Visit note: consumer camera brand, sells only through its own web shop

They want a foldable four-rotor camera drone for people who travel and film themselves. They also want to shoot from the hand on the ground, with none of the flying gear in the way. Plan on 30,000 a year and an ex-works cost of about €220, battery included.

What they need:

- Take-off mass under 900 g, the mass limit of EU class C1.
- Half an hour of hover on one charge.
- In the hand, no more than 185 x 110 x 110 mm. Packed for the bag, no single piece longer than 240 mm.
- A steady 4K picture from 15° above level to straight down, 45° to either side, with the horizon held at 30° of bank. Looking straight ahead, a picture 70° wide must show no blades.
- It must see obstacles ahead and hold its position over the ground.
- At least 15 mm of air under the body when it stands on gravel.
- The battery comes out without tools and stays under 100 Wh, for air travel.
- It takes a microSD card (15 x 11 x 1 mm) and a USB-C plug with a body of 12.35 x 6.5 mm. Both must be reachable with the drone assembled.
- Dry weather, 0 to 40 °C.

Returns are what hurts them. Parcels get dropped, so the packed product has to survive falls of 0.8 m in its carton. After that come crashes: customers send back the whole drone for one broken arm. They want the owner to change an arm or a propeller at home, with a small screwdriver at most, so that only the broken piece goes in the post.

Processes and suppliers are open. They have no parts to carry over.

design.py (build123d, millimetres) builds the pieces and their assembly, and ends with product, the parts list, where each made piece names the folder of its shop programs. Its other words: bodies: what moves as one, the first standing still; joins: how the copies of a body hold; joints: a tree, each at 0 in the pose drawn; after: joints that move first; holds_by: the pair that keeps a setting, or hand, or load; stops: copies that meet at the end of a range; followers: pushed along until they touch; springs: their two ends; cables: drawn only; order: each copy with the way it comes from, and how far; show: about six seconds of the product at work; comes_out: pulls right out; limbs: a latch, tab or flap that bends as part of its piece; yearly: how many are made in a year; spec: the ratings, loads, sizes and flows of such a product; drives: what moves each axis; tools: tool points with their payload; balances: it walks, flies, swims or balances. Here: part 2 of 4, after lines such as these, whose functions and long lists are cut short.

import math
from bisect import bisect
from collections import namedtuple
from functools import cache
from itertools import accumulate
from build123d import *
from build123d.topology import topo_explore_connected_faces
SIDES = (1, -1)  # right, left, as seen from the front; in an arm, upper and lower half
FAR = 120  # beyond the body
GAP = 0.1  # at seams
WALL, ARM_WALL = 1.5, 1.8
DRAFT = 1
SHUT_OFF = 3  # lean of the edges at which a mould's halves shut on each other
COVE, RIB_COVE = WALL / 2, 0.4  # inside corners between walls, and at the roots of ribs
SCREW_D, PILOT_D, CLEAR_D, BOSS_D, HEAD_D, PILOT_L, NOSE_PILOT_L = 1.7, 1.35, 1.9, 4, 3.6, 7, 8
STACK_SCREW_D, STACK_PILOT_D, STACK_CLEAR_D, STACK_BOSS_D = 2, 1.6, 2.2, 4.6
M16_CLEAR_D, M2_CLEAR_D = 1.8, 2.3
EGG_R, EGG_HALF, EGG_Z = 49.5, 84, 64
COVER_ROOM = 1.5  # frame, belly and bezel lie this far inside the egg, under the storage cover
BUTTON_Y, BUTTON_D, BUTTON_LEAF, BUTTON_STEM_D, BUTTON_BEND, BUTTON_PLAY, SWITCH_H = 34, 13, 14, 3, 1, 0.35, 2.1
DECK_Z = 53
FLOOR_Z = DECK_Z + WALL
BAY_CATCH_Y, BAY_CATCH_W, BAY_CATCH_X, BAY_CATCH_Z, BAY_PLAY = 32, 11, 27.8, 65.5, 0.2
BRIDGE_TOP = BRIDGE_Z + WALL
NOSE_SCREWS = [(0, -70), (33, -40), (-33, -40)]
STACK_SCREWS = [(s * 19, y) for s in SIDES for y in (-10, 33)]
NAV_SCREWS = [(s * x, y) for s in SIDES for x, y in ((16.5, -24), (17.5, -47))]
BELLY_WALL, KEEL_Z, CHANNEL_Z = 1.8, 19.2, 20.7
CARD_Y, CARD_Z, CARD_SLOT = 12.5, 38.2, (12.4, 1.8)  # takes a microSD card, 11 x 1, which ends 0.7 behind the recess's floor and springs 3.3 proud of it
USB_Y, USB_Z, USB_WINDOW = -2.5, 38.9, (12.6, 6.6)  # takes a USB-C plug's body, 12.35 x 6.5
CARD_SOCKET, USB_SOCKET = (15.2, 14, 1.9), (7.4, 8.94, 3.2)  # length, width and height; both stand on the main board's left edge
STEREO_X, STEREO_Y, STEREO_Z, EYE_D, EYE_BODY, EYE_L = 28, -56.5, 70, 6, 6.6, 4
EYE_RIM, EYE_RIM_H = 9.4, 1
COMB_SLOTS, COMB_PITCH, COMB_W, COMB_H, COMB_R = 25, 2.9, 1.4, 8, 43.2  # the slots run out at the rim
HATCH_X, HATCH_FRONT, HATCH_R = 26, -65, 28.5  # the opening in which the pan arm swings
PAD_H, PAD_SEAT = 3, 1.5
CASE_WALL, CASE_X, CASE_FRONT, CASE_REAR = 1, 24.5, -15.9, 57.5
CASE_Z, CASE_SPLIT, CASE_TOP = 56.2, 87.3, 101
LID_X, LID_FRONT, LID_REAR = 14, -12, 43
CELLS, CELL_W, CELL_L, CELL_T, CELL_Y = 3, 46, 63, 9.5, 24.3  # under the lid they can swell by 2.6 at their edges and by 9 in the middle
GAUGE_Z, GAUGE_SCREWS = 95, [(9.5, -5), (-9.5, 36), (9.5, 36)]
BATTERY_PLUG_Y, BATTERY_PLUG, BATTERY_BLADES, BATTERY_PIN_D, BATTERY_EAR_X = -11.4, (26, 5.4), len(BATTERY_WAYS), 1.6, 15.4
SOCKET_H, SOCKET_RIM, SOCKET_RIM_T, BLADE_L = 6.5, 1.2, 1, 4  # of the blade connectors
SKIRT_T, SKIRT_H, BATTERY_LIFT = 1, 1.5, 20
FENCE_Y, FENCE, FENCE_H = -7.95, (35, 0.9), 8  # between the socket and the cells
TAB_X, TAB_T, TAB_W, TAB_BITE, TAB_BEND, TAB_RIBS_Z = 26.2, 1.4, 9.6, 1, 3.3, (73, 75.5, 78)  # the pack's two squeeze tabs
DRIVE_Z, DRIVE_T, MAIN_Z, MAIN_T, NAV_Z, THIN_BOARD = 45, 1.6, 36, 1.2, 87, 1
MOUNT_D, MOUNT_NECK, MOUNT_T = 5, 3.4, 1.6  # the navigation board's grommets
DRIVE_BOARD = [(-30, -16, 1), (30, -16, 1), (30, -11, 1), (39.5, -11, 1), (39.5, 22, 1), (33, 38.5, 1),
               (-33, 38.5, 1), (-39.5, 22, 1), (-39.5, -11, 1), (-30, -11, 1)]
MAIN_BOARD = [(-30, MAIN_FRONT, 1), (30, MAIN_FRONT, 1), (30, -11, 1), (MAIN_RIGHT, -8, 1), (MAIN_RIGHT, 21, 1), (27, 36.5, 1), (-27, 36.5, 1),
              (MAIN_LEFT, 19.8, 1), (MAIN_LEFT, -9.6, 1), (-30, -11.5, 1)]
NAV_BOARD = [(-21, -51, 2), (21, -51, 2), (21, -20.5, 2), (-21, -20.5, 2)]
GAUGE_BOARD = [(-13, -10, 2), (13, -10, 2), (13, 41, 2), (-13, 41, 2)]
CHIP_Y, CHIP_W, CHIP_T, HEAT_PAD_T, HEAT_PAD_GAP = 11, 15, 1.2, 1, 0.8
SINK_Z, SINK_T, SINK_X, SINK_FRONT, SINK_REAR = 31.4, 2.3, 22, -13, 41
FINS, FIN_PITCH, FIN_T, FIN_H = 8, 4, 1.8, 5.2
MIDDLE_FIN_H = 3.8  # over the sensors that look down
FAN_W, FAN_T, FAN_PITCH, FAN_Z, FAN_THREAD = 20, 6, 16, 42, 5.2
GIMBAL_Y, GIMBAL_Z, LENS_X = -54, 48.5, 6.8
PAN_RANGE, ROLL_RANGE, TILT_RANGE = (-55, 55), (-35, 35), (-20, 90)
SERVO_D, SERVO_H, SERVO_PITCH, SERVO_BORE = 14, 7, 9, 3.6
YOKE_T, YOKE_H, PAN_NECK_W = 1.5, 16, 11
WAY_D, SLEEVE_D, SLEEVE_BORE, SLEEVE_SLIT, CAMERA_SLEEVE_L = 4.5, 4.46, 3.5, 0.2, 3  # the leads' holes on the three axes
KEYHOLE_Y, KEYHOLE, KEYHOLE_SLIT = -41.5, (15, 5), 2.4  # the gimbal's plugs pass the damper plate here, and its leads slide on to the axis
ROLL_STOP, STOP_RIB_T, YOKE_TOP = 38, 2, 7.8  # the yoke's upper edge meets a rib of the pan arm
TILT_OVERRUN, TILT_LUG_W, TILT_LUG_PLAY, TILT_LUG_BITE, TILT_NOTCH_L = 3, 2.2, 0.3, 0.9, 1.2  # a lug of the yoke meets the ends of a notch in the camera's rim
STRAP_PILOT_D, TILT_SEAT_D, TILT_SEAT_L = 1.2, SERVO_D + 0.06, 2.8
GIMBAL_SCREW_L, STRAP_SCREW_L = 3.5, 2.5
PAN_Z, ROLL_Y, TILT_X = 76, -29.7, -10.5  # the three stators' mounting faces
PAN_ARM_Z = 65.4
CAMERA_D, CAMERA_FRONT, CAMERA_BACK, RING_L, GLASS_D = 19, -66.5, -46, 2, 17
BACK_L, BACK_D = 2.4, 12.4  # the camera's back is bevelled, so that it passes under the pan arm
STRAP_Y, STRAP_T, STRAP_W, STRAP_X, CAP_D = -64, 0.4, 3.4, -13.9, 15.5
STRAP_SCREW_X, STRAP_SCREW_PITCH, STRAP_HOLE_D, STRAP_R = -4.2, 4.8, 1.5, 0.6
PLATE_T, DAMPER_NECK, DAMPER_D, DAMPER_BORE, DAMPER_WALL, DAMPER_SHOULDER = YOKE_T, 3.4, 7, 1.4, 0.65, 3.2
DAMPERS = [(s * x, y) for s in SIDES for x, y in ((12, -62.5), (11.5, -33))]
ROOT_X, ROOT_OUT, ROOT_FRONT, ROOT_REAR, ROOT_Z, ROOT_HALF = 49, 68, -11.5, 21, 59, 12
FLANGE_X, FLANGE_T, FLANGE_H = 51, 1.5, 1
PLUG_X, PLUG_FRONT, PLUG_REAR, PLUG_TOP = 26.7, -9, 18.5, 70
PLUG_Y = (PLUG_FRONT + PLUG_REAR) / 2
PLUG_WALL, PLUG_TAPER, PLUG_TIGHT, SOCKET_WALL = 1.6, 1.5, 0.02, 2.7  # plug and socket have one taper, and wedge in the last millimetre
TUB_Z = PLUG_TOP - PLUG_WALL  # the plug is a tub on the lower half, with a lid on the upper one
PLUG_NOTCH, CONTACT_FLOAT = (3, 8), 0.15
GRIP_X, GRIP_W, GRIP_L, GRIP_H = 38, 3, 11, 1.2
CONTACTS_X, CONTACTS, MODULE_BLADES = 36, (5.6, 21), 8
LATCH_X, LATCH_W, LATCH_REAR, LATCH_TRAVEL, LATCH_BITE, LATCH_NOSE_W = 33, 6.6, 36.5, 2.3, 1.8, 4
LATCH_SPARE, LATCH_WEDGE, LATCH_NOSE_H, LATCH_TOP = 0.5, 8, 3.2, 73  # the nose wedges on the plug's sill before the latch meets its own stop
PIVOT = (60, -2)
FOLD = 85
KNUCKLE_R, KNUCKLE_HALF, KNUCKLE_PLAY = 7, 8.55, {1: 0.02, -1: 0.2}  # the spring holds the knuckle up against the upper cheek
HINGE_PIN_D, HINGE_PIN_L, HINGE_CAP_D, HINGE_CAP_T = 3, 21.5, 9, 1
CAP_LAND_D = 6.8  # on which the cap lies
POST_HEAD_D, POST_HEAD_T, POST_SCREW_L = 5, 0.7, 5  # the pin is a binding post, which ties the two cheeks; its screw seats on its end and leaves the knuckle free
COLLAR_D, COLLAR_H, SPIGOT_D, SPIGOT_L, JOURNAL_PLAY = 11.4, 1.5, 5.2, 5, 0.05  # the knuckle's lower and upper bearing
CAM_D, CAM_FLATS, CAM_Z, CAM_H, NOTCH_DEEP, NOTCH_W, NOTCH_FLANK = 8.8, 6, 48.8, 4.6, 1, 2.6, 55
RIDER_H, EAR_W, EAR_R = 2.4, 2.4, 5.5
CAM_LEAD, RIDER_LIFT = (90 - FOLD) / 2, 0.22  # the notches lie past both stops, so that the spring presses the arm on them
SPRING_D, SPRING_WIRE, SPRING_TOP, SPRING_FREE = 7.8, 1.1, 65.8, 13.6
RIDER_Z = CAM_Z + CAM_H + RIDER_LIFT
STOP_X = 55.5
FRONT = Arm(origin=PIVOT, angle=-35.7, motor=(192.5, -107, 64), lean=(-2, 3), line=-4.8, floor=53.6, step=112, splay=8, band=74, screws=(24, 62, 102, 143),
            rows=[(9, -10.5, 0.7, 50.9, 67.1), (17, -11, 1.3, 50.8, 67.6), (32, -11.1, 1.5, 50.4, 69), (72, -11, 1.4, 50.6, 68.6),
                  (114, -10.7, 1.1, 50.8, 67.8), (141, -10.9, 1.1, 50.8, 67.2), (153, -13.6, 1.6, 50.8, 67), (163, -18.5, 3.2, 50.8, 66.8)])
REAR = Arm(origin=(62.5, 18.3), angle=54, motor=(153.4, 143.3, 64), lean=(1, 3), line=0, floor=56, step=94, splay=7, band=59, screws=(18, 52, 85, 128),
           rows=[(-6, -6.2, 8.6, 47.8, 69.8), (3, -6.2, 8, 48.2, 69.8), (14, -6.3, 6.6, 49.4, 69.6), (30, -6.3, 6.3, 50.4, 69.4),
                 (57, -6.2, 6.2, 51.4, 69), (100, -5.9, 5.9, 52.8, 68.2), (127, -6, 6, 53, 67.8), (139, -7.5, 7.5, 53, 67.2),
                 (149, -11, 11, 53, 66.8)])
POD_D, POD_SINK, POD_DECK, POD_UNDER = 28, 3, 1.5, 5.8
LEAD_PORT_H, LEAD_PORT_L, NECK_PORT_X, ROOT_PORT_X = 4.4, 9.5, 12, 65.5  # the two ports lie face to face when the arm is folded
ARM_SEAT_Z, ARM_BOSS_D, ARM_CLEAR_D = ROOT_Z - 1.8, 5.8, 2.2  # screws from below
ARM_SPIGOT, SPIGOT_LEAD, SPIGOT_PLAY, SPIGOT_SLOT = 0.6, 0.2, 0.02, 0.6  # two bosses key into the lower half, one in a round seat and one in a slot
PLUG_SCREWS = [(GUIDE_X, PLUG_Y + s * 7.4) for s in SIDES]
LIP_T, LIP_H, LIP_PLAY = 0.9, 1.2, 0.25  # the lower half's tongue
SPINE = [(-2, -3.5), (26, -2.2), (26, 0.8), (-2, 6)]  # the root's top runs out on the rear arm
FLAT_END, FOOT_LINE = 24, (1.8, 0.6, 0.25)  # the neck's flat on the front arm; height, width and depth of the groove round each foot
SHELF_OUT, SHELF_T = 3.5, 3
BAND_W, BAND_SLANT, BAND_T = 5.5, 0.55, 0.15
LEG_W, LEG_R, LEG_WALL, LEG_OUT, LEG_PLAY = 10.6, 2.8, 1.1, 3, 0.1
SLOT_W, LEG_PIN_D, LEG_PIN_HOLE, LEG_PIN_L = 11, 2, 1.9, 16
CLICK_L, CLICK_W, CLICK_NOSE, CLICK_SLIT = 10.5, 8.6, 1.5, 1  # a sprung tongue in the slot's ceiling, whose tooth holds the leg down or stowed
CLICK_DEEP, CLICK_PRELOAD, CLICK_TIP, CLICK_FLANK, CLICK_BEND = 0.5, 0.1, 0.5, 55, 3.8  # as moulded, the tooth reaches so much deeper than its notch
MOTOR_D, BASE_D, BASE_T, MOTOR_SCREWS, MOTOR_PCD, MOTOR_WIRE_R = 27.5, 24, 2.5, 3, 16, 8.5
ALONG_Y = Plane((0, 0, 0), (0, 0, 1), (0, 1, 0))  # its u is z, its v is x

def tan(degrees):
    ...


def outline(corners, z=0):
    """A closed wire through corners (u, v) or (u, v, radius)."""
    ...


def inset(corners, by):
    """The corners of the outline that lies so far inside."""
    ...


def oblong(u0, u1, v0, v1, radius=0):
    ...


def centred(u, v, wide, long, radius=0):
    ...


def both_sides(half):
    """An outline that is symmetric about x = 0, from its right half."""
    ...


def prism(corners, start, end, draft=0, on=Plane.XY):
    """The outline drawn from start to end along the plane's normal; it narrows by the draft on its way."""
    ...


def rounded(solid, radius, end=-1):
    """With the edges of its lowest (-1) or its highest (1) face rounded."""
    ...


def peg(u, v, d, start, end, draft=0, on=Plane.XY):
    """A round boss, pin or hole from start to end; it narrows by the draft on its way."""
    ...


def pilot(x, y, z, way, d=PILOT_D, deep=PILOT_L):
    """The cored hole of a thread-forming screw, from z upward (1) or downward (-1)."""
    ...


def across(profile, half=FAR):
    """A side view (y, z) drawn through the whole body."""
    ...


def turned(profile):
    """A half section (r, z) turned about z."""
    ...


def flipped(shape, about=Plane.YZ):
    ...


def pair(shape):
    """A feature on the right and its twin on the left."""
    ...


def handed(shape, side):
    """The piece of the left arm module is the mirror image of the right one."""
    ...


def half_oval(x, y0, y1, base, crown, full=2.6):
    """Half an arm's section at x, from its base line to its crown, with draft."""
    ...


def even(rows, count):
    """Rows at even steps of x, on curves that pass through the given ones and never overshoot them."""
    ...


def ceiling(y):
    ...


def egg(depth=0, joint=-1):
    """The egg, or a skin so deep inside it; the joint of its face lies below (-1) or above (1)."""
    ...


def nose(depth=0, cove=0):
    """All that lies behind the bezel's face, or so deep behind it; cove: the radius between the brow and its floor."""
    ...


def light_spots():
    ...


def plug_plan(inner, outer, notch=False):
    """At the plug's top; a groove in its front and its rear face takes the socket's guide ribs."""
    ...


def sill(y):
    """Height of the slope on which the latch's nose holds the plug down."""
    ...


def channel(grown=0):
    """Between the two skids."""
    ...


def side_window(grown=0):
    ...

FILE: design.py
def make_side_light(side=1):
    lens = (side_window(-GAP) & egg(COVER_ROOM + GAP, 1)) - egg(COVER_ROOM + BELLY_WALL + 0.6, 1)
    rim = (side_window(1.2) & egg(COVER_ROOM + BELLY_WALL + 0.03, 1)) - egg(COVER_ROOM + BELLY_WALL + 1.2, 1)
    with BuildPart() as light:
        add([part if side > 0 else flipped(part) for part in (lens, rim)])
    return light.part


def hatch():
    """The opening in the bezel's ceiling, through which the gimbal hangs."""
    plan = prism(both_sides([(12, HATCH_FRONT, 15), (HATCH_X, HATCH_FRONT + 10, 8), (HATCH_X, 0)]), ceiling(0) - 1, FAR + 20, -0.6)
    return plan & peg(0, GIMBAL_Y, 2 * HATCH_R, ceiling(0) - 2, FAR + 30, -0.6)


def bezel_screw_holes():
    return [turned([(0, -20), (HEAD_D / 2, -20), (HEAD_D / 2, ceiling(y) + PAD_SEAT), (CLEAR_D / 2, ceiling(y) + PAD_SEAT),
                    (CLEAR_D / 2, ceiling(y) + PAD_H), (0, ceiling(y) + PAD_H)]).moved(Pos(x, y)) for x, y in NOSE_SCREWS]


def make_bezel():
    comb = []
    for k in range(COMB_SLOTS):
        x = (k - (COMB_SLOTS - 1) / 2) * COMB_PITCH
        low = EGG_Z - math.sqrt(COMB_R ** 2 - (abs(x) + COMB_W / 2) ** 2)
        comb.append(prism(oblong(low - COMB_H, low + COMB_H, x - COMB_W / 2, x + COMB_W / 2), -45, -20, on=ALONG_Y))
    with BuildPart() as bezel:
        add(nose() & egg(COVER_ROOM, 1) & prism(centred(0, 0, FAR, 2 * FAR), KEEL_Z, FAR))
        add(nose(WALL, COVE), mode=Mode.SUBTRACT)
        for x, y in NOSE_SCREWS:
            add(prism(oblong(DECK_Z, ceiling(y) + PAD_H - 0.05, x - 2.9, x + 2.9), y + 3, y - 18, -0.55, ALONG_Y) & nose(WALL / 2))
        add(pair(prism(centred(STEREO_Z, STEREO_X, EYE_RIM, EYE_RIM, 3), STEREO_Y + 0.3, STEREO_Y - EYE_RIM_H, 10, ALONG_Y)))
        add([hatch(), *bezel_screw_holes(), *comb, channel()], mode=Mode.SUBTRACT)
        add(pair(peg(STEREO_Z, STEREO_X, EYE_D + GAP, STEREO_Y - 2, STEREO_Y + WALL + 1, on=ALONG_Y)), mode=Mode.SUBTRACT)
    return bezel.part


# ---------------------------------------------------------------- battery

def case_plan(z):
    return inset(oblong(-CASE_X, CASE_X, CASE_FRONT, CASE_REAR, 2.2), (CASE_Z - z) * tan(0.6))


def make_battery_tray():
    seat = CASE_Z + SOCKET_H - SOCKET_RIM_T
    with BuildPart() as tray:
        add(rounded(prism(case_plan(CASE_Z), CASE_Z, CASE_SPLIT, -0.6), 1.5 * CASE_WALL))
        add(rounded(prism(inset(case_plan(CASE_Z + CASE_WALL), CASE_WALL), CASE_Z + CASE_WALL, CASE_SPLIT + 1, -0.6), CASE_WALL / 2), mode=Mode.SUBTRACT)
        add(pair(peg(BATTERY_EAR_X, BATTERY_PLUG_Y, BOSS_D, CASE_Z + 0.5, seat, 0.6)))  # the socket is screwed on these
        add(prism(centred(0, FENCE_Y, *FENCE), CASE_Z + 0.5, CASE_Z + FENCE_H, 0.55))
        add(pair(pilot(BATTERY_EAR_X, BATTERY_PLUG_Y, seat, -1, deep=4.4)), mode=Mode.SUBTRACT)
        add(prism(centred(0, BATTERY_PLUG_Y, BATTERY_PLUG[0] + GAP, BATTERY_PLUG[1] + GAP), CASE_Z - 1, CASE_Z + 2), mode=Mode.SUBTRACT)
    return tray.part


def lid_skin(depth=0):
    top = oblong(-LID_X, LID_X, LID_FRONT, LID_REAR, 4)
    return Solid.make_loft([outline(inset(case_plan(CASE_SPLIT), 1.35 * depth), CASE_SPLIT), outline(inset(top, 0.7 * depth), CASE_TOP - depth)], True)


def squeeze_tab():
    """Hangs from the lid's right edge and hooks under the bay's bar; finger and thumb press the two tabs in by their ribs, and lift the pack."""
    out, barb, top = TAB_X + TAB_T, BAY_CATCH_Z - GAP, CASE_SPLIT + 1.2
    ribs = [corner for z in TAB_RIBS_Z for corner in ((z - 0.8, out), (z, out + 0.5), (z + 0.4, out + 0.5), (z + 0.8, out))]
    section = [(barb - 3, TAB_X + 0.2), (barb - 3, out - 0.2), (barb - 0.5, BAY_CATCH_X + TAB_BITE), (barb, BAY_CATCH_X + TAB_BITE), (barb, out), *ribs,
               (top, out, 1), (top, CASE_X - 1.2), (CASE_SPLIT, CASE_X - 0.3), (CASE_SPLIT, CASE_X + 0.6), (CASE_SPLIT - SKIRT_H, CASE_X + 0.6), (CASE_SPLIT - SKIRT_H, TAB_X - 0.05, RIB_COVE)]
    return prism(section, BAY_CATCH_Y - TAB_W / 2, BAY_CATCH_Y + TAB_W / 2, on=ALONG_Y)


def make_battery_lid():
    """Its skirt locates it outside the tray, so that nothing stands over the cells."""
    rim = case_plan(CASE_SPLIT)
    skirt = prism(inset(rim, -SKIRT_T - GAP), CASE_SPLIT - SKIRT_H, CASE_SPLIT + 1, 1) - prism(inset(rim, -0.05), CASE_SPLIT, CASE_Z)
    with BuildPart() as lid:
        add([lid_skin(), skirt & prism(oblong(-FAR, FAR, -FAR, LID_REAR + 4), CASE_Z, FAR), skirt & prism(centred(0, CASE_REAR, 2 * LID_X, 6), CASE_Z, FAR), *pair(squeeze_tab())])
        add(rounded(lid_skin(CASE_WALL + GAP), CASE_WALL, 1), mode=Mode.SUBTRACT)
        add([peg(x, y, BOSS_D, CASE_TOP - 0.5, GAUGE_Z + THIN_BOARD, DRAFT) for x, y in GAUGE_SCREWS])
        add([peg(x, y, PILOT_D, GAUGE_Z, CASE_TOP - 0.9) for x, y in GAUGE_SCREWS], mode=Mode.SUBTRACT)
        add([peg(0, y, 2.2, CASE_TOP - 2, FAR) for y in light_spots()] + [peg(0, BUTTON_Y, BUTTON_STEM_D + 1.5, CASE_TOP - 2, FAR)], mode=Mode.SUBTRACT)
    return lid.part


def make_cell():
    with BuildPart() as cell:
        Box(CELL_W, CELL_L, CELL_T, align=(Align.CENTER, Align.CENTER, Align.MIN))
        fillet(cell.edges().filter_by(Axis.Y), 1.5)
    return cell.part


def make_blade_header(size, high, blades):
    """A connector that stands on a board; its blades lie in a row along x."""
    with BuildPart() as header:
        Box(*size, high, align=(Align.CENTER, Align.CENTER, Align.MIN))
        with BuildSketch(Plane.XY.offset(high)):
            with GridLocations((size[0] - 2) / blades, 1, blades, 1):
                Rectangle(0.6, 3)
        extrude(amount=BLADE_L)
    return header.part


def make_blade_socket(size, blades):
    with BuildPart() as socket:
        Box(*size, SOCKET_H, align=(Align.CENTER, Align.CENTER, Align.MIN))
        with BuildSketch():
            with GridLocations((size[0] - 2) / blades, 1, blades, 1):
                Rectangle(0.66, 3.3)
        extrude(amount=BLADE_L + 0.5, mode=Mode.SUBTRACT)
    return socket.part


def make_battery_socket():
    with BuildPart() as socket:
        add(make_blade_socket(BATTERY_PLUG, BATTERY_BLADES))
        with BuildSketch(Plane.XY.offset(SOCKET_H)):
            SlotCenterToCenter(2 * BATTERY_EAR_X, BOSS_D)
            with Locations(*[(s * BATTERY_EAR_X, 0) for s in SIDES]):
                Circle(CLEAR_D / 2, mode=Mode.SUBTRACT)
        extrude(amount=-SOCKET_RIM_T)
    return socket.part


def make_module_socket():
    """Its rim lies on the plug's floor, and two ribs of the lid stand on its ends; it floats sideways."""
    (wide, long), low = CONTACTS, PLUG_WALL - GAP
    with BuildPart() as socket:
        add(make_blade_socket((long, wide), MODULE_BLADES))
        add([prism(centred(0, s * (wide + SOCKET_RIM) / 2, long - 8, SOCKET_RIM), low, low + SOCKET_RIM_T) for s in SIDES])
    return socket.part


# ---------------------------------------------------------------- boards, cooling and sensors

def make_board(corners, thickness, holes, d):
    with BuildPart() as board:
        with BuildSketch():
            add(Face(outline(corners)))
            with Locations(*holes):
                Circle(d / 2, mode=Mode.SUBTRACT)
        extrude(amount=thickness)
    return board.part


def make_drive_board():
    with BuildPart() as board:
        add(make_board(DRIVE_BOARD, DRIVE_T, STACK_SCREWS, STACK_CLEAR_D))
        with Locations((0, BATTERY_PLUG_Y, DRIVE_T)), GridLocations((BATTERY_PLUG[0] - 2) / BATTERY_BLADES, 1, BATTERY_BLADES, 1):
            Hole(BATTERY_PIN_D / 2)
    return board.part


def make_main_board():
    return make_board(MAIN_BOARD, MAIN_T, STACK_SCREWS, STACK_CLEAR_D)


def make_card_socket():
    """Push-push, for a microSD card; its mouth lies at x = 0, its underside on z = 0."""
    long, wide, high = CARD_SOCKET
    with BuildPart() as socket:
        add(prism(oblong(0, long, -wide / 2, wide / 2), 0, high))
        add(prism(centred(0, CARD_Z - MAIN_Z - MAIN_T, 11.2, 1.1), -1, long - 0.4, on=Plane.YZ), mode=Mode.SUBTRACT)
    return socket.part


def make_usb_socket():
    """For a USB-C plug; it lies like the card's socket, on a low foot."""
    (long, wide, high), middle = USB_SOCKET, USB_Z - MAIN_Z - MAIN_T
    with BuildPart() as socket:
        add(prism(centred(0, middle, wide, high, 1.5), 0, long, on=Plane.YZ))
        add(prism(centred(0, middle, wide - 0.6, high - 0.64, 1.2), -1, long - 0.7, on=Plane.YZ), mode=Mode.SUBTRACT)
        add([prism(centred(0, middle, 6.7, 0.7), 0.8, long - 0.5, on=Plane.YZ), prism(oblong(1, long - 1, -2.8, 2.8), 0, 0.3)])
    return socket.part


def make_navigation_board():
    return make_board(NAV_BOARD, THIN_BOARD, NAV_SCREWS, MOUNT_NECK)


def make_grommet():
    """Keeps the frame's vibration from the gyroscope; the board's underside lies at z = 0."""
    bore, neck, rim = SCREW_D / 2 + 0.05, MOUNT_NECK / 2, MOUNT_D / 2
    with BuildPart() as grommet:
        add(turned([(bore, -MOUNT_T), (rim, -MOUNT_T, 0.5), (rim, 0), (neck, 0), (neck, THIN_BOARD), (rim, THIN_BOARD), (rim, THIN_BOARD + MOUNT_T, 0.5), (bore, THIN_BOARD + MOUNT_T)]))
    return grommet.part


def make_battery_board():
    return make_board(GAUGE_BOARD, THIN_BOARD, GAUGE_SCREWS, CLEAR_D)


def make_heat_sink():
    top, fan_z = SINK_Z + SINK_T, FAN_Z - FAN_PITCH / 2
    with BuildPart() as sink:
        add(prism(oblong(-SINK_X, SINK_X, SINK_FRONT, SINK_REAR - 4.5, 3), SINK_Z, top))
        add([prism(centred(x, CHIP_Y, FIN_T, 46, 0.5), SINK_Z + 0.5, SINK_Z - (FIN_H if abs(x) > FIN_PITCH else MIDDLE_FIN_H), 2)
             for x in ((k - (FINS - 1) / 2) * FIN_PITCH for k in range(FINS))])
        add(prism(centred(0, CHIP_Y, CHIP_W, CHIP_W, 1), top - 0.5, MAIN_Z - CHIP_T - HEAT_PAD_GAP, 3))
        add([peg(x, y, STACK_BOSS_D + 0.8, top - 0.5, MAIN_Z, 3) for x, y in STACK_SCREWS])
        add(pair(prism(oblong(FAN_PITCH / 2 - 2.2, FAN_PITCH / 2 + 2.2, SINK_REAR - 7, SINK_REAR), SINK_Z, fan_z + 1.8, DRAFT)))
        add([peg(x, y, STACK_CLEAR_D + 0.5, MAIN_Z, SINK_Z, 3) for x, y in STACK_SCREWS], mode=Mode.SUBTRACT)
        add(pair(peg(fan_z, FAN_PITCH / 2, 2, SINK_REAR, SINK_REAR - FAN_THREAD, on=ALONG_Y)), mode=Mode.SUBTRACT)  # M2, for the fan
    return sink.part


def make_slab(wide, long, thick, radius=0.5):
    with BuildPart() as slab:
        with BuildSketch():
            RectangleRounded(wide, long, radius)
        extrude(amount=thick)
    return slab.part


def make_tube(outer, bore, long):
    with BuildPart() as tube:
        with BuildSketch():
            Circle(outer / 2)
            Circle(bore / 2, mode=Mode.SUBTRACT)
        extrude(amount=long)
    return tube.part


def make_fan_frame():
    with BuildPart() as fan:
        with BuildSketch():
            RectangleRounded(FAN_W, FAN_W, 1.8)
            Circle(FAN_W / 2 - 0.8, mode=Mode.SUBTRACT)
            with GridLocations(FAN_PITCH, FAN_PITCH, 2, 2):
                Circle(1.1, mode=Mode.SUBTRACT)
        extrude(amount=FAN_T)
        with BuildSketch():
            Circle(5)
            Rectangle(FAN_W - 1, 1.4)
            Rectangle(1.4, FAN_W - 1)
        extrude(amount=1)
        add(peg(0, 0, 2, 0.5, 4))
    return fan.part


def make_fan_rotor():
    with BuildPart() as rotor:
        add(peg(0, 0, 10, 1.1, FAN_T - 0.4))
        add(peg(0, 0, 2.06, 1, 4.05), mode=Mode.SUBTRACT)
        with PolarLocations(0, 7):
            add(prism([(-2, 1.5), (-1.4, 1.5), (2, FAN_T - 0.6), (1.4, FAN_T - 0.6)], 4, FAN_W / 2 - 1.4, on=Plane.YZ))
    return rotor.part


def make_eye(nose_length):
    """A small camera or range sensor; it looks along -z, its shoulder lies on z = 0."""
    with BuildPart() as eye:
        Box(EYE_BODY, EYE_BODY, EYE_L, align=(Align.CENTER, Align.CENTER, Align.MIN))
        add(turned([(0, 0), (EYE_D / 2, 0), (EYE_D / 2, -nose_length), (EYE_D / 2 - 0.7, -nose_length), (1, 0.7 - nose_length), (0, 0.4 - nose_length)]))
    return eye.part


# ---------------------------------------------------------------- gimbal

def make_damper():
    """A thin bell of 30 Shore A silicone: its rim is buttoned into the frame's shelf, its stem into the damper plate, and its shoulder flexes.

    Each gives 0.4 N/mm, so that the gimbal's 40 g swing at 32 Hz, a third of the rotors' speed in hover.
    """
    r, neck, high = DAMPER_D / 2, DAMPER_NECK / 2, PAN_Z - BRIDGE_TOP
    inner, top = r - DAMPER_WALL, high + PLATE_T
    with BuildPart() as damper:
        add(turned([(inner, -WALL - 0.8), (r + 0.2, -WALL - 0.8), (r + 0.7, -WALL - 0.25), (r + 0.7, -WALL), (r, -WALL), (r, 0), (r + 0.7, 0), (r + 0.7, 0.3), (r, 0.9),
                    (r, DAMPER_SHOULDER, 0.9), (neck, DAMPER_SHOULDER, 0.3), (neck, high - 1.3), (neck + 0.8, high - 0.5), (neck + 0.8, high), (neck, high), (neck, top),
                    (neck + 0.8, top), (neck + 0.2, top + 1.1), (DAMPER_BORE / 2, top + 1.1), (DAMPER_BORE / 2, DAMPER_SHOULDER - DAMPER_WALL), (inner, DAMPER_SHOULDER - DAMPER_WALL, 0.3)]))
    return damper.part


def plate_plan():
    (x0, y0), (x1, y1) = DAMPERS[:2]
    return both_sides([(x0 + 3.6, y0 - 3.6, 3), (x0 + 3.6, y0 + 3.4, 2), (11, GIMBAL_Y, 2), (11, y1 - 8, 2), (x1 + 3.6, y1 - 3.4, 2), (x1 + 3.6, y1 + 3.6, 3)])


def plate_holes():
    return [*((x, y, DAMPER_NECK) for x, y in DAMPERS), *((x, GIMBAL_Y, d) for x, d in seat_holes())]


def keyhole_window():
    return centred(0, KEYHOLE_Y, *KEYHOLE, 1.5)


def make_damper_plate():
    with BuildPart() as plate:
        with BuildSketch():
            add(Face(outline(plate_plan())))
            add(Face(outline(keyhole_window())), mode=Mode.SUBTRACT)
            add(Face(outline(oblong(-KEYHOLE_SLIT / 2, KEYHOLE_SLIT / 2, GIMBAL_Y, KEYHOLE_Y))), mode=Mode.SUBTRACT)
            for x, y, d in plate_holes():
                with Locations((x, y)):
                    Circle(d / 2, mode=Mode.SUBTRACT)
        extrude(amount=PLATE_T)
    return plate.part


def make_servo_stator():
    """Direct-drive gimbal motor: base with Hall sensors, bearing tube and nine coils; it is mounted at z = 0."""
    with BuildPart() as stator:
        add([peg(0, 0, SERVO_D, 0, 2.1), peg(0, 0, 6.4, 2, 4.8)])
        with BuildSketch(Plane.XY.offset(2.5)):
            with PolarLocations(4.2, 9):
                Rectangle(2.4, 1.8)
        extrude(amount=2.1)
        add([peg(0, 0, SERVO_BORE + 1.06, -1, 6), *(peg(s * SERVO_PITCH / 2, 0, 1.6, 0, 2.1) for s in SIDES)], mode=Mode.SUBTRACT)
    return stator.part


def make_servo_rotor():
    """Its magnet cup on a hollow shaft."""
    with BuildPart() as rotor:
        add(turned([(SERVO_BORE / 2, 0.2), (SERVO_BORE / 2 + 0.5, 0.2), (SERVO_BORE / 2 + 0.5, 4.85), (5.7, 4.85), (5.7, 2.25), (SERVO_D / 2, 2.25), (SERVO_D / 2, SERVO_H), (SERVO_BORE / 2, SERVO_H)]))
        add([peg(s * SERVO_PITCH / 2, 0, 1.6, 4.8, SERVO_H) for s in SIDES], mode=Mode.SUBTRACT)
    return rotor.part

def seat_holes():
    """The leads' hole on a motor's axis and the two screw holes beside it."""
    return (0, WAY_D), (SERVO_PITCH / 2, M16_CLEAR_D), (-SERVO_PITCH / 2, M16_CLEAR_D)


def servo_seat(y, way):
    """The roll motor's seat, on the face at y that looks that way."""
    return peg(GIMBAL_Z, 0, SERVO_D + 0.2, y, y + way * 60, -2, ALONG_Y)


def pan_arm_holes():
    """Drilled: where each begins, its way, its diameter and its length."""
    return [*(((x, GIMBAL_Y, PAN_Z - SERVO_H), (0, 0, -1), d, YOKE_T + 1) for x, d in seat_holes()),
            *(((x, ROLL_Y, GIMBAL_Z), (0, 1, 0), d, YOKE_T + 1) for x, d in seat_holes())]


def yoke_holes():
    return [*(((x, ROLL_Y - SERVO_H, GIMBAL_Z), (0, -1, 0), d, YOKE_T + 1) for x, d in seat_holes()),
            *(((TILT_X - YOKE_T, GIMBAL_Y + y, GIMBAL_Z), (1, 0, 0), d, YOKE_T + 1) for y, d in seat_holes())]


def drilled(holes):
    return [Solid.make_cylinder(d / 2, long, Plane(start, z_dir=way)) for start, way, d, long in holes]


def make_sleeve(long):
    """Slit, so that it goes over the leads after they are threaded."""
    with BuildPart() as sleeve:
        add(make_tube(SLEEVE_D, SLEEVE_BORE, long))
        add(prism(oblong(-SLEEVE_SLIT / 2, SLEEVE_SLIT / 2, 0, SLEEVE_D), -1, long + 1), mode=Mode.SUBTRACT)
    return sleeve.part


def pan_arm_face():
    """The upright's front face, from its top to its foot; it leans by its draft."""
    return (ROLL_Y - 0.5, PAN_ARM_Z), (ROLL_Y - 0.2, GIMBAL_Z - 9)


def stop_rib():
    """Hangs under the pan arm's neck; the yoke's upper edge meets it at both ends of the roll."""
    turn = math.radians(ROLL_STOP)
    low = GIMBAL_Z + (YOKE_TOP + STOP_RIB_T / 2 * math.sin(turn)) / math.cos(turn)
    return prism(oblong(-STOP_RIB_T / 2, STOP_RIB_T / 2, ROLL_Y - SERVO_H - YOKE_T - 0.2, ROLL_Y + 0.3), low, PAN_ARM_Z + 0.5, -2)


def pan_arm_casting():
    top, hub, back = PAN_ARM_Z + YOKE_T, PAN_Z - SERVO_H, ROLL_Y + YOKE_T
    bend, foot = pan_arm_face()
    side_view = [(GIMBAL_Y, PAN_ARM_Z), (*bend, 1.5), foot, (back - 0.1, foot[1]), (back + 0.2, top, 3), (GIMBAL_Y, top)]
    neck = prism(oblong(GIMBAL_Z, top + 1, -PAN_NECK_W / 2, PAN_NECK_W / 2), back + 1, GIMBAL_Y - 1, -0.6, ALONG_Y)
    disc = peg(GIMBAL_Z, 0, YOKE_H, ROLL_Y - 1, back + 1, 1, ALONG_Y)
    with BuildPart() as arm:
        add([across(side_view) & (neck + disc), stop_rib()])
        add(peg(0, GIMBAL_Y, SERVO_D + 2.4, PAN_ARM_Z, hub, 3))
        add([peg(0, GIMBAL_Y, SERVO_D - 1, PAN_ARM_Z - 0.1, hub - YOKE_T, 3), servo_seat(ROLL_Y, -1)], mode=Mode.SUBTRACT)
    return arm.part


def make_pan_arm():
    with BuildPart() as arm:
        add(pan_arm_casting())
        add(drilled(pan_arm_holes()), mode=Mode.SUBTRACT)
    return arm.part


def tilt_lug():
    """Stands on the yoke behind the tilt motor, where the camera's back points in the middle of the tilt."""
    near = SERVO_D / 2 + TILT_LUG_PLAY
    lug = prism(oblong(near, near + TILT_LUG_W, -TILT_LUG_W / 2, TILT_LUG_W / 2), TILT_X - GAP, TILT_FLOOR - TILT_SEAT_L + TILT_LUG_BITE, DRAFT, Plane.YZ)
    return Pos(0, GIMBAL_Y, GIMBAL_Z) * Rot(sum(TILT_RANGE) / 2, 0, 0) * lug


def yoke_casting():
    seat, out, r = ROLL_Y - SERVO_H, TILT_X - YOKE_T, YOKE_H / 2
    plan = [(out, GIMBAL_Y - r - 1), (TILT_X, GIMBAL_Y - r - 1), (TILT_X, seat - YOKE_T - 0.1, 2.5), (r + 1, seat - YOKE_T + 0.1), (r + 1, seat + 0.15), (out, seat + 0.4, 4)]
    with BuildPart() as yoke:
        add(prism(plan, GIMBAL_Z - r - 1, GIMBAL_Z + r + 1))
        add(prism([(GIMBAL_Y - r, GIMBAL_Z - r, r - GAP), (0, GIMBAL_Z - r), (0, GIMBAL_Z + r), (GIMBAL_Y - r, GIMBAL_Z + r, r - GAP)], out - 1, r + 2, on=Plane.YZ), mode=Mode.INTERSECT)
        add(prism([(GIMBAL_Z - r + 0.3, r + 0.9, 7.6), (GIMBAL_Z + YOKE_TOP - 0.1, r + 0.9, 0.8), (GIMBAL_Z + YOKE_TOP + 0.15, out - 1), (GIMBAL_Z - r + 0.05, out - 1)], -70, 0, on=ALONG_Y), mode=Mode.INTERSECT)
        add(servo_seat(seat, 1), mode=Mode.SUBTRACT)
        add(tilt_lug())
    return yoke.part


def make_roll_yoke():
    with BuildPart() as yoke:
        add(yoke_casting())
        add(drilled(yoke_holes()), mode=Mode.SUBTRACT)
    return yoke.part


LENS_AXIS = Plane((LENS_X, CAMERA_FRONT, GIMBAL_Z), (0, 0, 1), (0, 1, 0))  # z runs from the lens back
CAMERA_L = CAMERA_BACK - CAMERA_FRONT
CAMERA_BORE = CAMERA_D - 2.8


TILT_FLOOR = TILT_X + SERVO_H


def tilt_bore():
    """Machined: the tilt motor's rotor is bonded here, and the video cable passes its floor."""
    return peg(GIMBAL_Y, GIMBAL_Z, TILT_SEAT_D, TILT_FLOOR, TILT_FLOOR - 30, on=Plane.YZ) + peg(GIMBAL_Y, GIMBAL_Z, WAY_D, TILT_FLOOR - 1, LENS_X - CAMERA_BORE / 2 + 1, on=Plane.YZ)


def tilt_notch():
    """In the back of the tilt seat's rim; its ends stop the camera before the strap reaches the video lead."""
    rim, sweep = TILT_FLOOR - TILT_SEAT_L, (TILT_RANGE[1] - TILT_RANGE[0]) / 2 + TILT_OVERRUN
    flank = TILT_LUG_W / 2 - (rim - TILT_X) * tan(DRAFT)
    end = [Vector(reach, flank).rotate(Axis.Z, sweep) for reach in (SERVO_D / 2 - 1, CAMERA_D)]
    return prism([(GIMBAL_Y + p.X, GIMBAL_Z + s * p.Y) for s in SIDES for p in end[::s]], rim - 1, rim + TILT_NOTCH_L, on=Plane.YZ)


def strap_holes():
    return [((STRAP_SCREW_X, STRAP_Y, GIMBAL_Z + s * STRAP_SCREW_PITCH / 2), (0, 1, 0), STRAP_PILOT_D, STRAP_SCREW_L + GAP) for s in SIDES]


def camera_casting():
    mouth_x, r = TILT_FLOOR - TILT_SEAT_L, CAMERA_D / 2
    with BuildPart() as housing:
        add(LENS_AXIS * turned([(0, RING_L), (r, RING_L), (r - 0.2, CAMERA_L), (0, CAMERA_L)]))
        add(peg(GIMBAL_Y, GIMBAL_Z, SERVO_D + 2.6, mouth_x, LENS_X - 3, on=Plane.YZ) & prism(oblong(-FAR, FAR, -FAR, CAMERA_BACK), 0, FAR))
        add(prism(oblong(GIMBAL_Z - 4.4, GIMBAL_Z + 4.4, mouth_x, 0, 1), STRAP_Y, GIMBAL_Y - 4, -1, ALONG_Y))
        add(LENS_AXIS * turned([(0, 0), (6.5, 0), (6.5, RING_L + 1.2), (CAMERA_BORE / 2 - 0.25, RING_L + 1.2), (CAMERA_BORE / 2, CAMERA_L), (0, CAMERA_L)]), mode=Mode.SUBTRACT)
        add(tilt_notch(), mode=Mode.SUBTRACT)
    return housing.part


def make_camera_housing():
    with BuildPart() as housing:
        add(camera_casting())
        add([tilt_bore(), *drilled(strap_holes())], mode=Mode.SUBTRACT)
    return housing.part


def make_camera_back():
    r, lip = CAMERA_D / 2 - 0.2, CAMERA_BORE / 2 - 0.06
    with BuildPart() as back:
        add(turned([(0, BACK_L - 1.2), (BACK_D / 2 - 0.5, BACK_L - 1.2), (lip - 1.1, 0.2), (lip - 1.05, -1.2), (lip, -1.2), (lip, 0), (r, 0), (r, 0.3), (BACK_D / 2, BACK_L, 1.5), (0, BACK_L)]))
    return back.part


RING_PROFILE = [(7.2, RING_L), (7.2, 1), (GLASS_D / 2 + 0.05, 1), (GLASS_D / 2 + 0.05, 0), (CAMERA_D / 2 - 0.3, 0), (CAMERA_D / 2, 0.3), (CAMERA_D / 2, RING_L)]


def make_lens_ring():
    with BuildPart() as ring:
        with BuildSketch(Plane.XZ):
            Polygon(*RING_PROFILE, align=None)
        revolve(axis=Axis.Z)
    return ring.part


def make_lens_glass():
    with BuildPart() as glass:
        Cylinder(GLASS_D / 2, 0.7, align=(Align.CENTER, Align.CENTER, Align.MIN))
    return glass.part


def make_camera_module():
    """Lens, sensor and inertial chip as one unit; its collar lies against the housing's front wall."""
    collar = RING_L + 1.2
    with BuildPart() as module:
        add(turned([(0, 2.8), (2.2, 3.2), (5.6, 1.4), (6.4, 1.4), (6.4, collar), (7.7, collar), (7.7, collar + 3), (5.5, collar + 3), (5.5, 16), (7.4, 16), (7.4, 19), (0, 19)]))
    return module.part


def strap_foot():
    return oblong(STRAP_SCREW_X - 2, STRAP_SCREW_X + 1.6, -STRAP_SCREW_PITCH / 2 - 1.9, STRAP_SCREW_PITCH / 2 + 1.9, 1.2)


def make_cable_strap():
    """Turns with the camera; its round cap covers the video lead where that enters the tilt axis. z = 0 lies on the camera."""
    reach = GIMBAL_Y - STRAP_Y
    bend = [(STRAP_SCREW_X, 0), (STRAP_X, 0, STRAP_R), (STRAP_X, -reach), (STRAP_X - STRAP_T, -reach), (STRAP_X - STRAP_T, STRAP_T, STRAP_R + STRAP_T), (STRAP_SCREW_X, STRAP_T)]
    with BuildPart() as strap:
        add([prism(strap_foot(), 0, STRAP_T), prism(bend, -STRAP_W / 2, STRAP_W / 2, on=Plane.XZ), peg(0, -reach, CAP_D, STRAP_X, STRAP_X - STRAP_T, on=Plane.YZ)])
        add([peg(STRAP_SCREW_X, s * STRAP_SCREW_PITCH / 2, STRAP_HOLE_D, -1, 1) for s in SIDES], mode=Mode.SUBTRACT)
    return strap.part


# ---------------------------------------------------------------- arms; each is drawn along its own x

def arm_place(arm, side=1):
    return Pos(side * arm.origin[0], arm.origin[1]) * Rot(0, 0, arm.angle if side > 0 else 180 - arm.angle)


def motor_place(arm, side=1):
    """The motor's mounting face; it leans forward, and a little outward on the front arm, inward on the rear one."""
    x, y, z = arm.motor
    return Pos(side * x, y, z) * Rot(arm.lean[1], -side * arm.lean[0], 0)


def motor_seat(arm):
    """The same on the arm, turned so that x runs along the arm."""
    return arm_place(arm).inverse() * motor_place(arm) * Rot(0, 0, arm.angle)


def arm_side(half):
    """All that lies above (1) or below (-1) the seam."""
    return prism(oblong(-FAR, 2 * FAR, -FAR, FAR), ROOT_Z, ROOT_Z + half * FAR)


def leg_pivot(arm):
    return Vector(motor_seat(arm).position.X + LEG_OUT, arm.line, arm.floor - LEG_R - LEG_PLAY)


def beam(arm, half, depth=0):
    sections = [half_oval(x, y0 + depth, y1 - depth, ROOT_Z - half * (0.8 + depth), (z1 if half > 0 else z0) - half * depth)
                for x, y0, y1, z0, z1 in even(arm.rows, 22)]
    return Solid.make_loft(sections)


def leg_slot(arm, grown=0):
    """The leg lies in it when folded, and leans on its end when down."""
    pivot, top = leg_pivot(arm), arm.floor + grown
    end = lambda z: pivot.X + (LEG_R + 0.03 + grown) / math.cos(math.radians(arm.splay)) + (pivot.Z - z) * tan(arm.splay)
    side_view = prism([(arm.step - grown, top), (end(top), top), (end(top - 15), top - 15), (arm.step - grown - 1, top - 15)], -FAR, FAR, on=Plane.XZ)
    return side_view & prism(oblong(0, 2 * FAR, arm.line - SLOT_W / 2 - grown, arm.line + SLOT_W / 2 + grown), top + 1, top - 16, -0.5)


def arm_skin(arm, half, depth=0):
    """Beam and pod of one half, or a skin so deep inside them; it reaches a little past the seam."""
    seat = motor_seat(arm)
    x, y = seat.position.X, seat.position.Y
    if half > 0:
        pod = peg(x, y, POD_D - 2 * depth, ROOT_Z - 0.6 - depth, ROOT_Z + 12, 1)
        well = peg(0, 0, BASE_D + 0.4 + 2 * depth, -POD_DECK * depth / ARM_WALL, 20, -5)
        return (beam(arm, half, depth) + pod) - [seat * well, seat * peg(0, 0, POD_D + 2 + 2 * depth, POD_SINK - depth, 20, -30)]
    low = arm.floor - POD_UNDER + depth
    pod = peg(x, y, POD_D - 2 * depth, ROOT_Z + 0.6 + depth, low, 1.5)
    pod = pod.fillet(max(1.6 - depth, 0.3), pod.edges().group_by(Axis.Z)[0])
    pod -= prism([(x - 1, low - 0.5), (x - 21, arm.floor + 0.5 + depth), (x - 21, low - 0.5)], -FAR, FAR, on=Plane.XZ)
    step = prism([(arm.step - depth, arm.floor + depth), (2 * FAR, arm.floor + depth), (2 * FAR, 20), (arm.step - depth - 2, 20)], -FAR, FAR, on=Plane.XZ)
    return (beam(arm, half, depth) - step + pod) - leg_slot(arm, depth)


def cable_port(arm):
    """The front motor's braided cable crosses the hinge between these two ports; its slack lies in the root."""
    x, start, end = (NECK_PORT_X, FRONT.line + 3.5, FRONT.line + 10.5) if arm is FRONT else (ROOT_PORT_X, PIVOT[1] + 6.5, PIVOT[1] + 14.5)
    port = prism(centred(ROOT_Z, x, LEAD_PORT_H, LEAD_PORT_L, LEAD_PORT_H / 2 - 0.3), start, end, on=ALONG_Y)
    return port if arm is FRONT else on_rear_arm(port)


def leg_pin_hole(arm):
    pivot = leg_pivot(arm)
    return peg(pivot.Z, pivot.X, LEG_PIN_HOLE, pivot.Y - LEG_PIN_L / 2, pivot.Y + 40, on=ALONG_Y)


def motor_screws():
    return [Rot(0, 0, 360 / MOTOR_SCREWS * k) * Pos(MOTOR_PCD / 2, 0) for k in range(MOTOR_SCREWS)]


def arm_screws(arm):
    """Where the screws stand that hold its two halves together."""
    in_plug = [on_rear_arm(Pos(x, y)).position for x, y in PLUG_SCREWS] if arm is REAR else []
    return [*((x, arm.line) for x in arm.screws), *((spot.X, spot.Y) for spot in in_plug)]


def arm_keys(arm):
    """The boss nearest the hinge locates the halves; the one at the pod only clocks them, and has play along the arm."""
    spots = arm_screws(arm)
    return spots[0 if arm is FRONT else -1], spots[len(arm.screws) - 1]


def key_seats(arm):
    (located, clocked), d, floor = arm_keys(arm), BOSS_D + SPIGOT_PLAY, ROOT_Z - ARM_SPIGOT
    slot = Pos(*clocked, floor) * extrude(SlotCenterToCenter(SPIGOT_SLOT, d, mode=Mode.PRIVATE), ARM_SPIGOT + 1, mode=Mode.PRIVATE)
    return [peg(*located, d, floor, ROOT_Z + 1), slot]


def counterbores(arm, grown=0):
    return [peg(x, y, HEAD_D + 2 * grown, ARM_SEAT_Z + grown, ROOT_Z - 20, -0.55) for x, y in arm_screws(arm)]


def lips(arm):
    """Stand on the lower half, between its bosses, inside the walls of the upper one."""
    rows, strips = even(arm.rows, 80), []
    for start, end in zip(arm.screws, arm.screws[1:]):
        first, *_, last = [row for row in rows if start + 7 < row[0] < end - 7]
        for edge, way in ((1, 1), (2, -1)):
            face = [(row[0], row[edge] + way * (ARM_WALL + LIP_PLAY)) for row in (first, last)]
            plan = face + [(x, y + way * LIP_T) for x, y in face[::-1]]
            strips += [prism(plan, ROOT_Z - 0.5, ROOT_Z + LIP_H), prism([(x, y - way * 0.7) for x, y in face] + plan[2:], ROOT_Z, ROOT_Z - 12, -0.6)]
    return strips


def click_tooth(height, grown=0):
    """Its section (x, z), with its tip at that height; grown, it is the notch in the leg's head."""
    half, rise = CLICK_TIP / 2 + grown, CLICK_DEEP + CLICK_PRELOAD + 2 * LEG_PLAY + 0.2
    return both_sides([(half, height - grown), (half + rise / tan(CLICK_FLANK), height + rise - grown)])


def click_slit(arm):
    pivot, half = leg_pivot(arm), CLICK_W / 2
    plan = [(-CLICK_L, half), (CLICK_NOSE, half), (CLICK_NOSE, -half), (-CLICK_L, -half), (-CLICK_L, -half - CLICK_SLIT), (CLICK_NOSE + CLICK_SLIT, -half - CLICK_SLIT),
            (CLICK_NOSE + CLICK_SLIT, half + CLICK_SLIT), (-CLICK_L, half + CLICK_SLIT)]
    return Pos(pivot.X, pivot.Y) * prism(plan, arm.floor - 0.1, ROOT_Z + 1)


def arm_fittings(arm, half):
    """What is added inside a half, and the holes that follow."""
    seat, pivot, inside = motor_seat(arm), leg_pivot(arm), arm_skin(arm, half, ARM_WALL / 2)
    spots, spigot, r = arm_screws(arm), ROOT_Z - ARM_SPIGOT, BOSS_D / 2
    holes = [cable_port(arm)]
    if half > 0:
        added = [peg(x, y, BOSS_D, ROOT_Z, FAR, -0.6) & inside if k < len(arm.screws) else peg(x, y, BOSS_D, ROOT_Z, TUB_Z + 0.5, -0.6) for k, (x, y) in enumerate(spots)]
        added += [Pos(x, y) * turned([(0, spigot), (r - SPIGOT_LEAD, spigot), (r, spigot + SPIGOT_LEAD), (r, ROOT_Z), (0, ROOT_Z)]) for x, y in arm_keys(arm)]
        holes += [pilot(x, y, spigot, 1, deep=6) for x, y in spots]
        holes += [seat * spot * peg(0, 0, M2_CLEAR_D, 1, -POD_DECK - 0.2) for spot in motor_screws()]
        holes += [seat * peg(0, 0, 6, 1, -POD_DECK - 0.2), seat * prism(centred(-MOTOR_WIRE_R, 0, 5.5, 4.5, 2), 1, -POD_DECK - 0.2)]
    else:
        added = [peg(x, y, ARM_BOSS_D, ROOT_Z, 0, -0.6) & inside if k < len(arm.screws) else peg(x, y, ARM_BOSS_D, ROOT_Z, FLOOR_Z + 0.5, -0.6) for k, (x, y) in enumerate(spots)]
        added += [strip & inside for strip in lips(arm)]
        added += [prism(centred(pivot.X, pivot.Y, 5, LEG_PIN_L + 2), arm.floor + 0.5, pivot.Z - 6, -0.6) & inside]
        added += [Pos(pivot.X, pivot.Y) * prism(click_tooth(pivot.Z + LEG_R - CLICK_DEEP - CLICK_PRELOAD), -CLICK_W / 2, CLICK_W / 2, on=Plane.XZ)]
        holes += [leg_pin_hole(arm), click_slit(arm), *counterbores(arm), *key_seats(arm)]
        holes += [peg(x, y, ARM_CLEAR_D, ARM_SEAT_Z - 1, ROOT_Z) for x, y in spots]
    return added, holes


def neck_plan():
    """From the front arm's knuckle to its beam; the first edge is the stop of the open arm."""
    face = [arm_place(FRONT).inverse() * Pos(STOP_X + 0.02, y) for y in (-6, ROOT_FRONT - 0.3)]
    return [*((p.position.X, p.position.Y) for p in face), (18, FRONT.line - 5.7), (18, FRONT.line + 5.7), (11, FRONT.line + 5.9), (3.8, 5.7)]


def neck(half, depth=0):
    start, end = ROOT_Z - half * (0.5 + depth), ROOT_Z + half * (KNUCKLE_HALF - depth)
    return prism(inset(neck_plan(), depth), start, end, 0.6) + peg(0, 0, 2 * (KNUCKLE_R - depth), start, end, 0.6)


def collar_bore(grown=0):
    """The knuckle's lower bearing, which runs on a collar of the root."""
    return peg(0, 0, COLLAR_D + JOURNAL_PLAY + 2 * grown, ROOT_Z - KNUCKLE_HALF + COLLAR_H + grown, ROOT_Z - 20)


def cam_bore():
    """In the lower half of the knuckle, with two ways for the rider's ears; their floors keep rider and spring in until the arm is fitted."""
    return peg(0, 0, CAM_D + GAP, ROOT_Z - KNUCKLE_HALF, ROOT_Z + 1, -0.5) + prism(centred(0, 0, 2 * EAR_R + 0.2, EAR_W + 0.03), RIDER_Z, ROOT_Z + 1, -0.5)


@cache
def front_half(half):
    added, holes = arm_fittings(FRONT, half)
    knuckle = peg(0, 0, 2 * KNUCKLE_R - 0.4, ROOT_Z - half * 2, ROOT_Z + half * 12, -0.6)
    with BuildPart() as shell:
        add([arm_skin(FRONT, half), neck(half)])
        add(arm_skin(FRONT, half, ARM_WALL) - peg(0, 0, 24, 0, FAR), mode=Mode.SUBTRACT)
        add(neck(half, WALL + 0.3) - knuckle, mode=Mode.SUBTRACT)
        add(arm_side(half), mode=Mode.INTERSECT)
        add(added)
        add(holes, mode=Mode.SUBTRACT)
        if half > 0:
            add(peg(0, 0, CAM_D + 0.2, ROOT_Z - 1, SPRING_TOP, 2) - peg(0, 0, SPIGOT_D, SPRING_TOP, SPRING_TOP - SPIGOT_L, 1), mode=Mode.SUBTRACT)
            add(peg(0, 0, HINGE_PIN_D + JOURNAL_PLAY, ROOT_Z, FAR), mode=Mode.SUBTRACT)
            add(prism(oblong(0, FLAT_END, FRONT.line - 4.5, FRONT.line + 4.5, 4.4), ROOT_Z + KNUCKLE_HALF, ROOT_Z + ROOT_HALF, -30), mode=Mode.SUBTRACT)
        else:
            add([cam_bore(), collar_bore()], mode=Mode.SUBTRACT)
    return shell.part


def on_rear_arm(shape):
    """A feature of the root, which is drawn square to the body, in the rear arm's coordinates."""
    return arm_place(REAR).inverse() * shape


def root_skin(half, depth=0, cove=0):
    start = ROOT_Z - half * (0.4 + depth)
    plan = [(ROOT_X, ROOT_FRONT, 1.5), (ROOT_OUT, ROOT_FRONT, 8.5), (ROOT_OUT, ROOT_REAR, 4), (ROOT_X, ROOT_REAR, 1.5)]
    block = prism(inset(plan, depth), start, ROOT_Z + half * (ROOT_HALF - depth), DRAFT)
    if not depth:
        block = rounded(block, 1.2, half)
    elif cove:
        block = rounded(prism([(x, y, max(radius, cove + 0.3)) for x, y, radius in inset(plan, depth)], start, ROOT_Z + half * (ROOT_HALF - depth), DRAFT), cove, half)
    plan = inset(plug_plan(PLUG_X, ROOT_X + 5, notch=True), depth)
    if half < 0:
        tub = prism(inset(plan, -tan(PLUG_TAPER)), TUB_Z + 1, FLOOR_Z + depth, PLUG_TAPER)
        return on_rear_arm(block + (tub if depth else rounded(tub, COVE + 0.15)))  # its round foot leads it in, and clears the socket's corner
    return on_rear_arm(block + (prism(inset(plan, -0.1), start, PLUG_TOP - depth, 0.5) if depth else prism(inset(plan, (start - TUB_Z) * tan(0.6)), start, PLUG_TOP, 0.6)))


def rear_side(half):
    """The rear arm's seam steps up at the plug, so that its whole taper belongs to the lower half."""
    step = on_rear_arm(prism(oblong(0, ROOT_X, -20, 30), ROOT_Z - 1, TUB_Z, SHUT_OFF))
    return arm_side(half) - step if half > 0 else arm_side(half) + step


def folded_neck():
    """Three points along the flank of the folded front arm, from its knuckle outward."""
    folded = arm_place(FRONT) * Rot(0, 0, FOLD)
    return [(folded * Pos(x, y + 0.02)).position for x, y in (neck_plan()[-1], neck_plan()[-2], (20, FRONT.line + 6.4))]


def hinge_pocket(half, grown=0, high=None):
    """The room of the front arm's knuckle; its two walls stop the arm open and folded."""
    a, b, c = folded_neck()
    plan = [(STOP_X, PIVOT[1]), (STOP_X, ROOT_FRONT - 6), (ROOT_OUT + 12, ROOT_FRONT - 6), (ROOT_OUT + 12, c.Y), (c.X, c.Y), (b.X, b.Y), (a.X, a.Y)]
    start, end = ROOT_Z - half * (0.5 + 2 * grown), ROOT_Z + half * (high or KNUCKLE_HALF + KNUCKLE_PLAY[half])
    draft = -0.6 if grown else 0.6
    return on_rear_arm(prism(inset(plan, -grown), start, end, draft) + peg(*PIVOT, 2 * (KNUCKLE_R + 0.2 + grown), start, end, draft))


def pocket_mouth(half):
    """Breaks the pocket's two upright edges, more towards the seam, so that they lean for the mould"""
    _, b, c = folded_neck()
    front, rear, out = ROOT_FRONT + 0.2, b.Y + (c.Y - b.Y) * (ROOT_OUT - b.X) / (c.X - b.X) + 0.6, ROOT_OUT + 13
    plan = [(STOP_X + 1, front + 1), (STOP_X - 1.5, front - 1.5), (STOP_X - 1.5, front - 7), (out, front - 7), (out, rear + 6), (ROOT_OUT + 2, rear + 6), (ROOT_OUT - 1.5, rear - 4.5)]
    return on_rear_arm(prism(plan, ROOT_Z + half * (KNUCKLE_HALF + KNUCKLE_PLAY[half]), ROOT_Z - half * 0.5, -SHUT_OFF))


def pocket_web():
    """Ties the pocket's wall to the root's inner wall, under the plug's floor."""
    plan = oblong(ROOT_X + 1, PIVOT[0] - KNUCKLE_R - 0.4, PIVOT[1] - 4, PIVOT[1] + 4)
    return on_rear_arm(prism(plan, ROOT_Z - ROOT_HALF + 1, FLOOR_Z + PLUG_WALL, 0.6))


def latch_window(grown=0):
    """A slot in the tub's rear wall, with a sloping sill."""
    front, rear, half = PLUG_REAR - 3, PLUG_REAR + 1, LATCH_NOSE_W / 2 + 0.2 + grown
    slot = prism(oblong(LATCH_X - half, LATCH_X + half, front, rear), ROOT_Z - 1, TUB_Z + 2, -SHUT_OFF)
    return on_rear_arm(slot & across([(front - 1, sill(front - 1)), (rear + 1, sill(rear + 1)), (rear + 1, FAR), (front - 1, FAR)]))


def lid_ribs():
    """Under the plug's lid: two stand on the socket, one bears on the tub's end wall, and one shuts the latch's slot."""
    low, inner = FLOOR_Z + GAP + SOCKET_H, PLUG_X + PLUG_NOTCH[0] + PLUG_WALL + 0.03
    ribs = [(centred(CONTACTS_X, PLUG_Y + s * (CONTACTS[1] / 2 - 0.5), CONTACTS[0], 1.2), low) for s in SIDES]
    ribs += [(oblong(inner, inner + 1.6, PLUG_Y - 5, PLUG_Y + 5), TUB_Z - 1.5), (centred(LATCH_X, PLUG_REAR - 0.9, LATCH_W, 1.3), ROOT_Z + LATCH_NOSE_H + 0.5)]
    *ribs, shutter = [on_rear_arm(prism(plan, TUB_Z + 0.3, end, 0.6)) for plan, end in ribs]
    return [*ribs, shutter & latch_window(-2 * GAP)]


def spine():
    top = ROOT_Z + ROOT_HALF - 0.15
    side_view = prism([(-4, ROOT_Z), (30, ROOT_Z), (30, top - 1.7), (4, top), (-4, top)], -FAR, FAR, on=Plane.XZ)
    return prism(inset(SPINE, -0.6), top - 3.4, top + 0.1, 20) & side_view


def post_seats(half, grown=0):
    """For the heads of the hinge pin and of its screw; a groove under the cap's rim takes spare glue and what is left of its gate."""
    start, end = ROOT_Z + half * (ROOT_HALF - POST_HEAD_T - grown - (HINGE_CAP_T if half > 0 else GAP)), ROOT_Z + half * 20
    groove = peg(*PIVOT, HINGE_CAP_D + GAP + 2 * grown, start, end) - peg(*PIVOT, CAP_LAND_D - 2 * grown, start, end)
    return on_rear_arm(Compound([peg(*PIVOT, POST_HEAD_D + 0.2 + 2 * grown, start, end), *[groove] * (half > 0)]))


def shelf():
    """The folded front motor comes to lie beside this lip of the rear pod."""
    x, top = motor_seat(REAR).position.X, ROOT_Z + SHELF_T
    return prism([(x - 12, -4), (x - 6, -POD_D / 2 - SHELF_OUT, 4), (x + 7, -POD_D / 2 - SHELF_OUT, 5), (x + 11, -6)], ROOT_Z, top, 5) - arm_skin(REAR, 1, ARM_WALL / 2)


@cache
def rear_half(half):
    added, holes = arm_fittings(REAR, half)
    flange = prism(oblong(FLANGE_X, FLANGE_X + FLANGE_T, ROOT_FRONT - FLANGE_H, ROOT_REAR + FLANGE_H, 0.5), ROOT_Z - half * 0.3, ROOT_Z + half * (ROOT_HALF + FLANGE_H), 0.6)
    with BuildPart() as shell:
        add([arm_skin(REAR, half), root_skin(half), on_rear_arm(flange), *[spine()] * (half > 0)])
        add((arm_skin(REAR, half, ARM_WALL) + root_skin(half, PLUG_WALL, COVE * (half > 0))) - hinge_pocket(half, WALL, 20), mode=Mode.SUBTRACT)
        add(rear_side(half), mode=Mode.INTERSECT)
        add(added)
        add([*holes, hinge_pocket(half), pocket_mouth(half)], mode=Mode.SUBTRACT)
        if half > 0:
            add([shelf(), *lid_ribs(), on_rear_arm(prism(centred(GRIP_X, PLUG_Y, GRIP_W, GRIP_L, 1), PLUG_TOP - 0.2, PLUG_TOP + GRIP_H, 10))])
            add(on_rear_arm(peg(*PIVOT, HINGE_CAP_D + GAP, ROOT_Z + ROOT_HALF - HINGE_CAP_T, FAR)), mode=Mode.SUBTRACT)
        else:
            cheek = ROOT_Z - KNUCKLE_HALF - KNUCKLE_PLAY[-1]
            key = peg(0, 0, CAM_D + 2 * GAP, CAM_Z, ROOT_Z) - [prism(centred(0, s * (CAM_FLATS + 4.04) / 2, 20, 4), CAM_Z - 1, CAM_Z + 1.55) for s in SIDES]
            add([on_rear_arm(peg(*PIVOT, COLLAR_D, cheek - 0.2, cheek + COLLAR_H)), pocket_web()])
            add([on_rear_arm(arm_place(FRONT) * Rot(0, 0, -CAM_LEAD) * key), latch_window()], mode=Mode.SUBTRACT)
            add(on_rear_arm(prism(centred(CONTACTS_X, PLUG_Y, *(size + 2 * CONTACT_FLOAT for size in CONTACTS)), DECK_Z, ROOT_Z - 1)), mode=Mode.SUBTRACT)
        add([on_rear_arm(peg(*PIVOT, HINGE_PIN_D, 0, FAR)), post_seats(half)], mode=Mode.SUBTRACT)
    return shell.part


def make_front_arm(half, side):
    return handed(front_half(half), side)


def make_rear_arm(half, side):
    return handed(rear_half(half), side)


def make_band(arm, side):
    """Bright foil on the arm's forward flank; it ends at the seam, so that the halves come apart."""
    slant = prism([(arm.band + way * BAND_W / 2 - BAND_SLANT * up, ROOT_Z + up) for way, up in ((-1, 15), (1, 15), (1, -15), (-1, -15))], 3 - arm.line, FAR, on=Plane.XZ)
    return handed(((beam(arm, 1, -BAND_T) & slant) - beam(arm, 1, -0.02)) & arm_side(1), side)
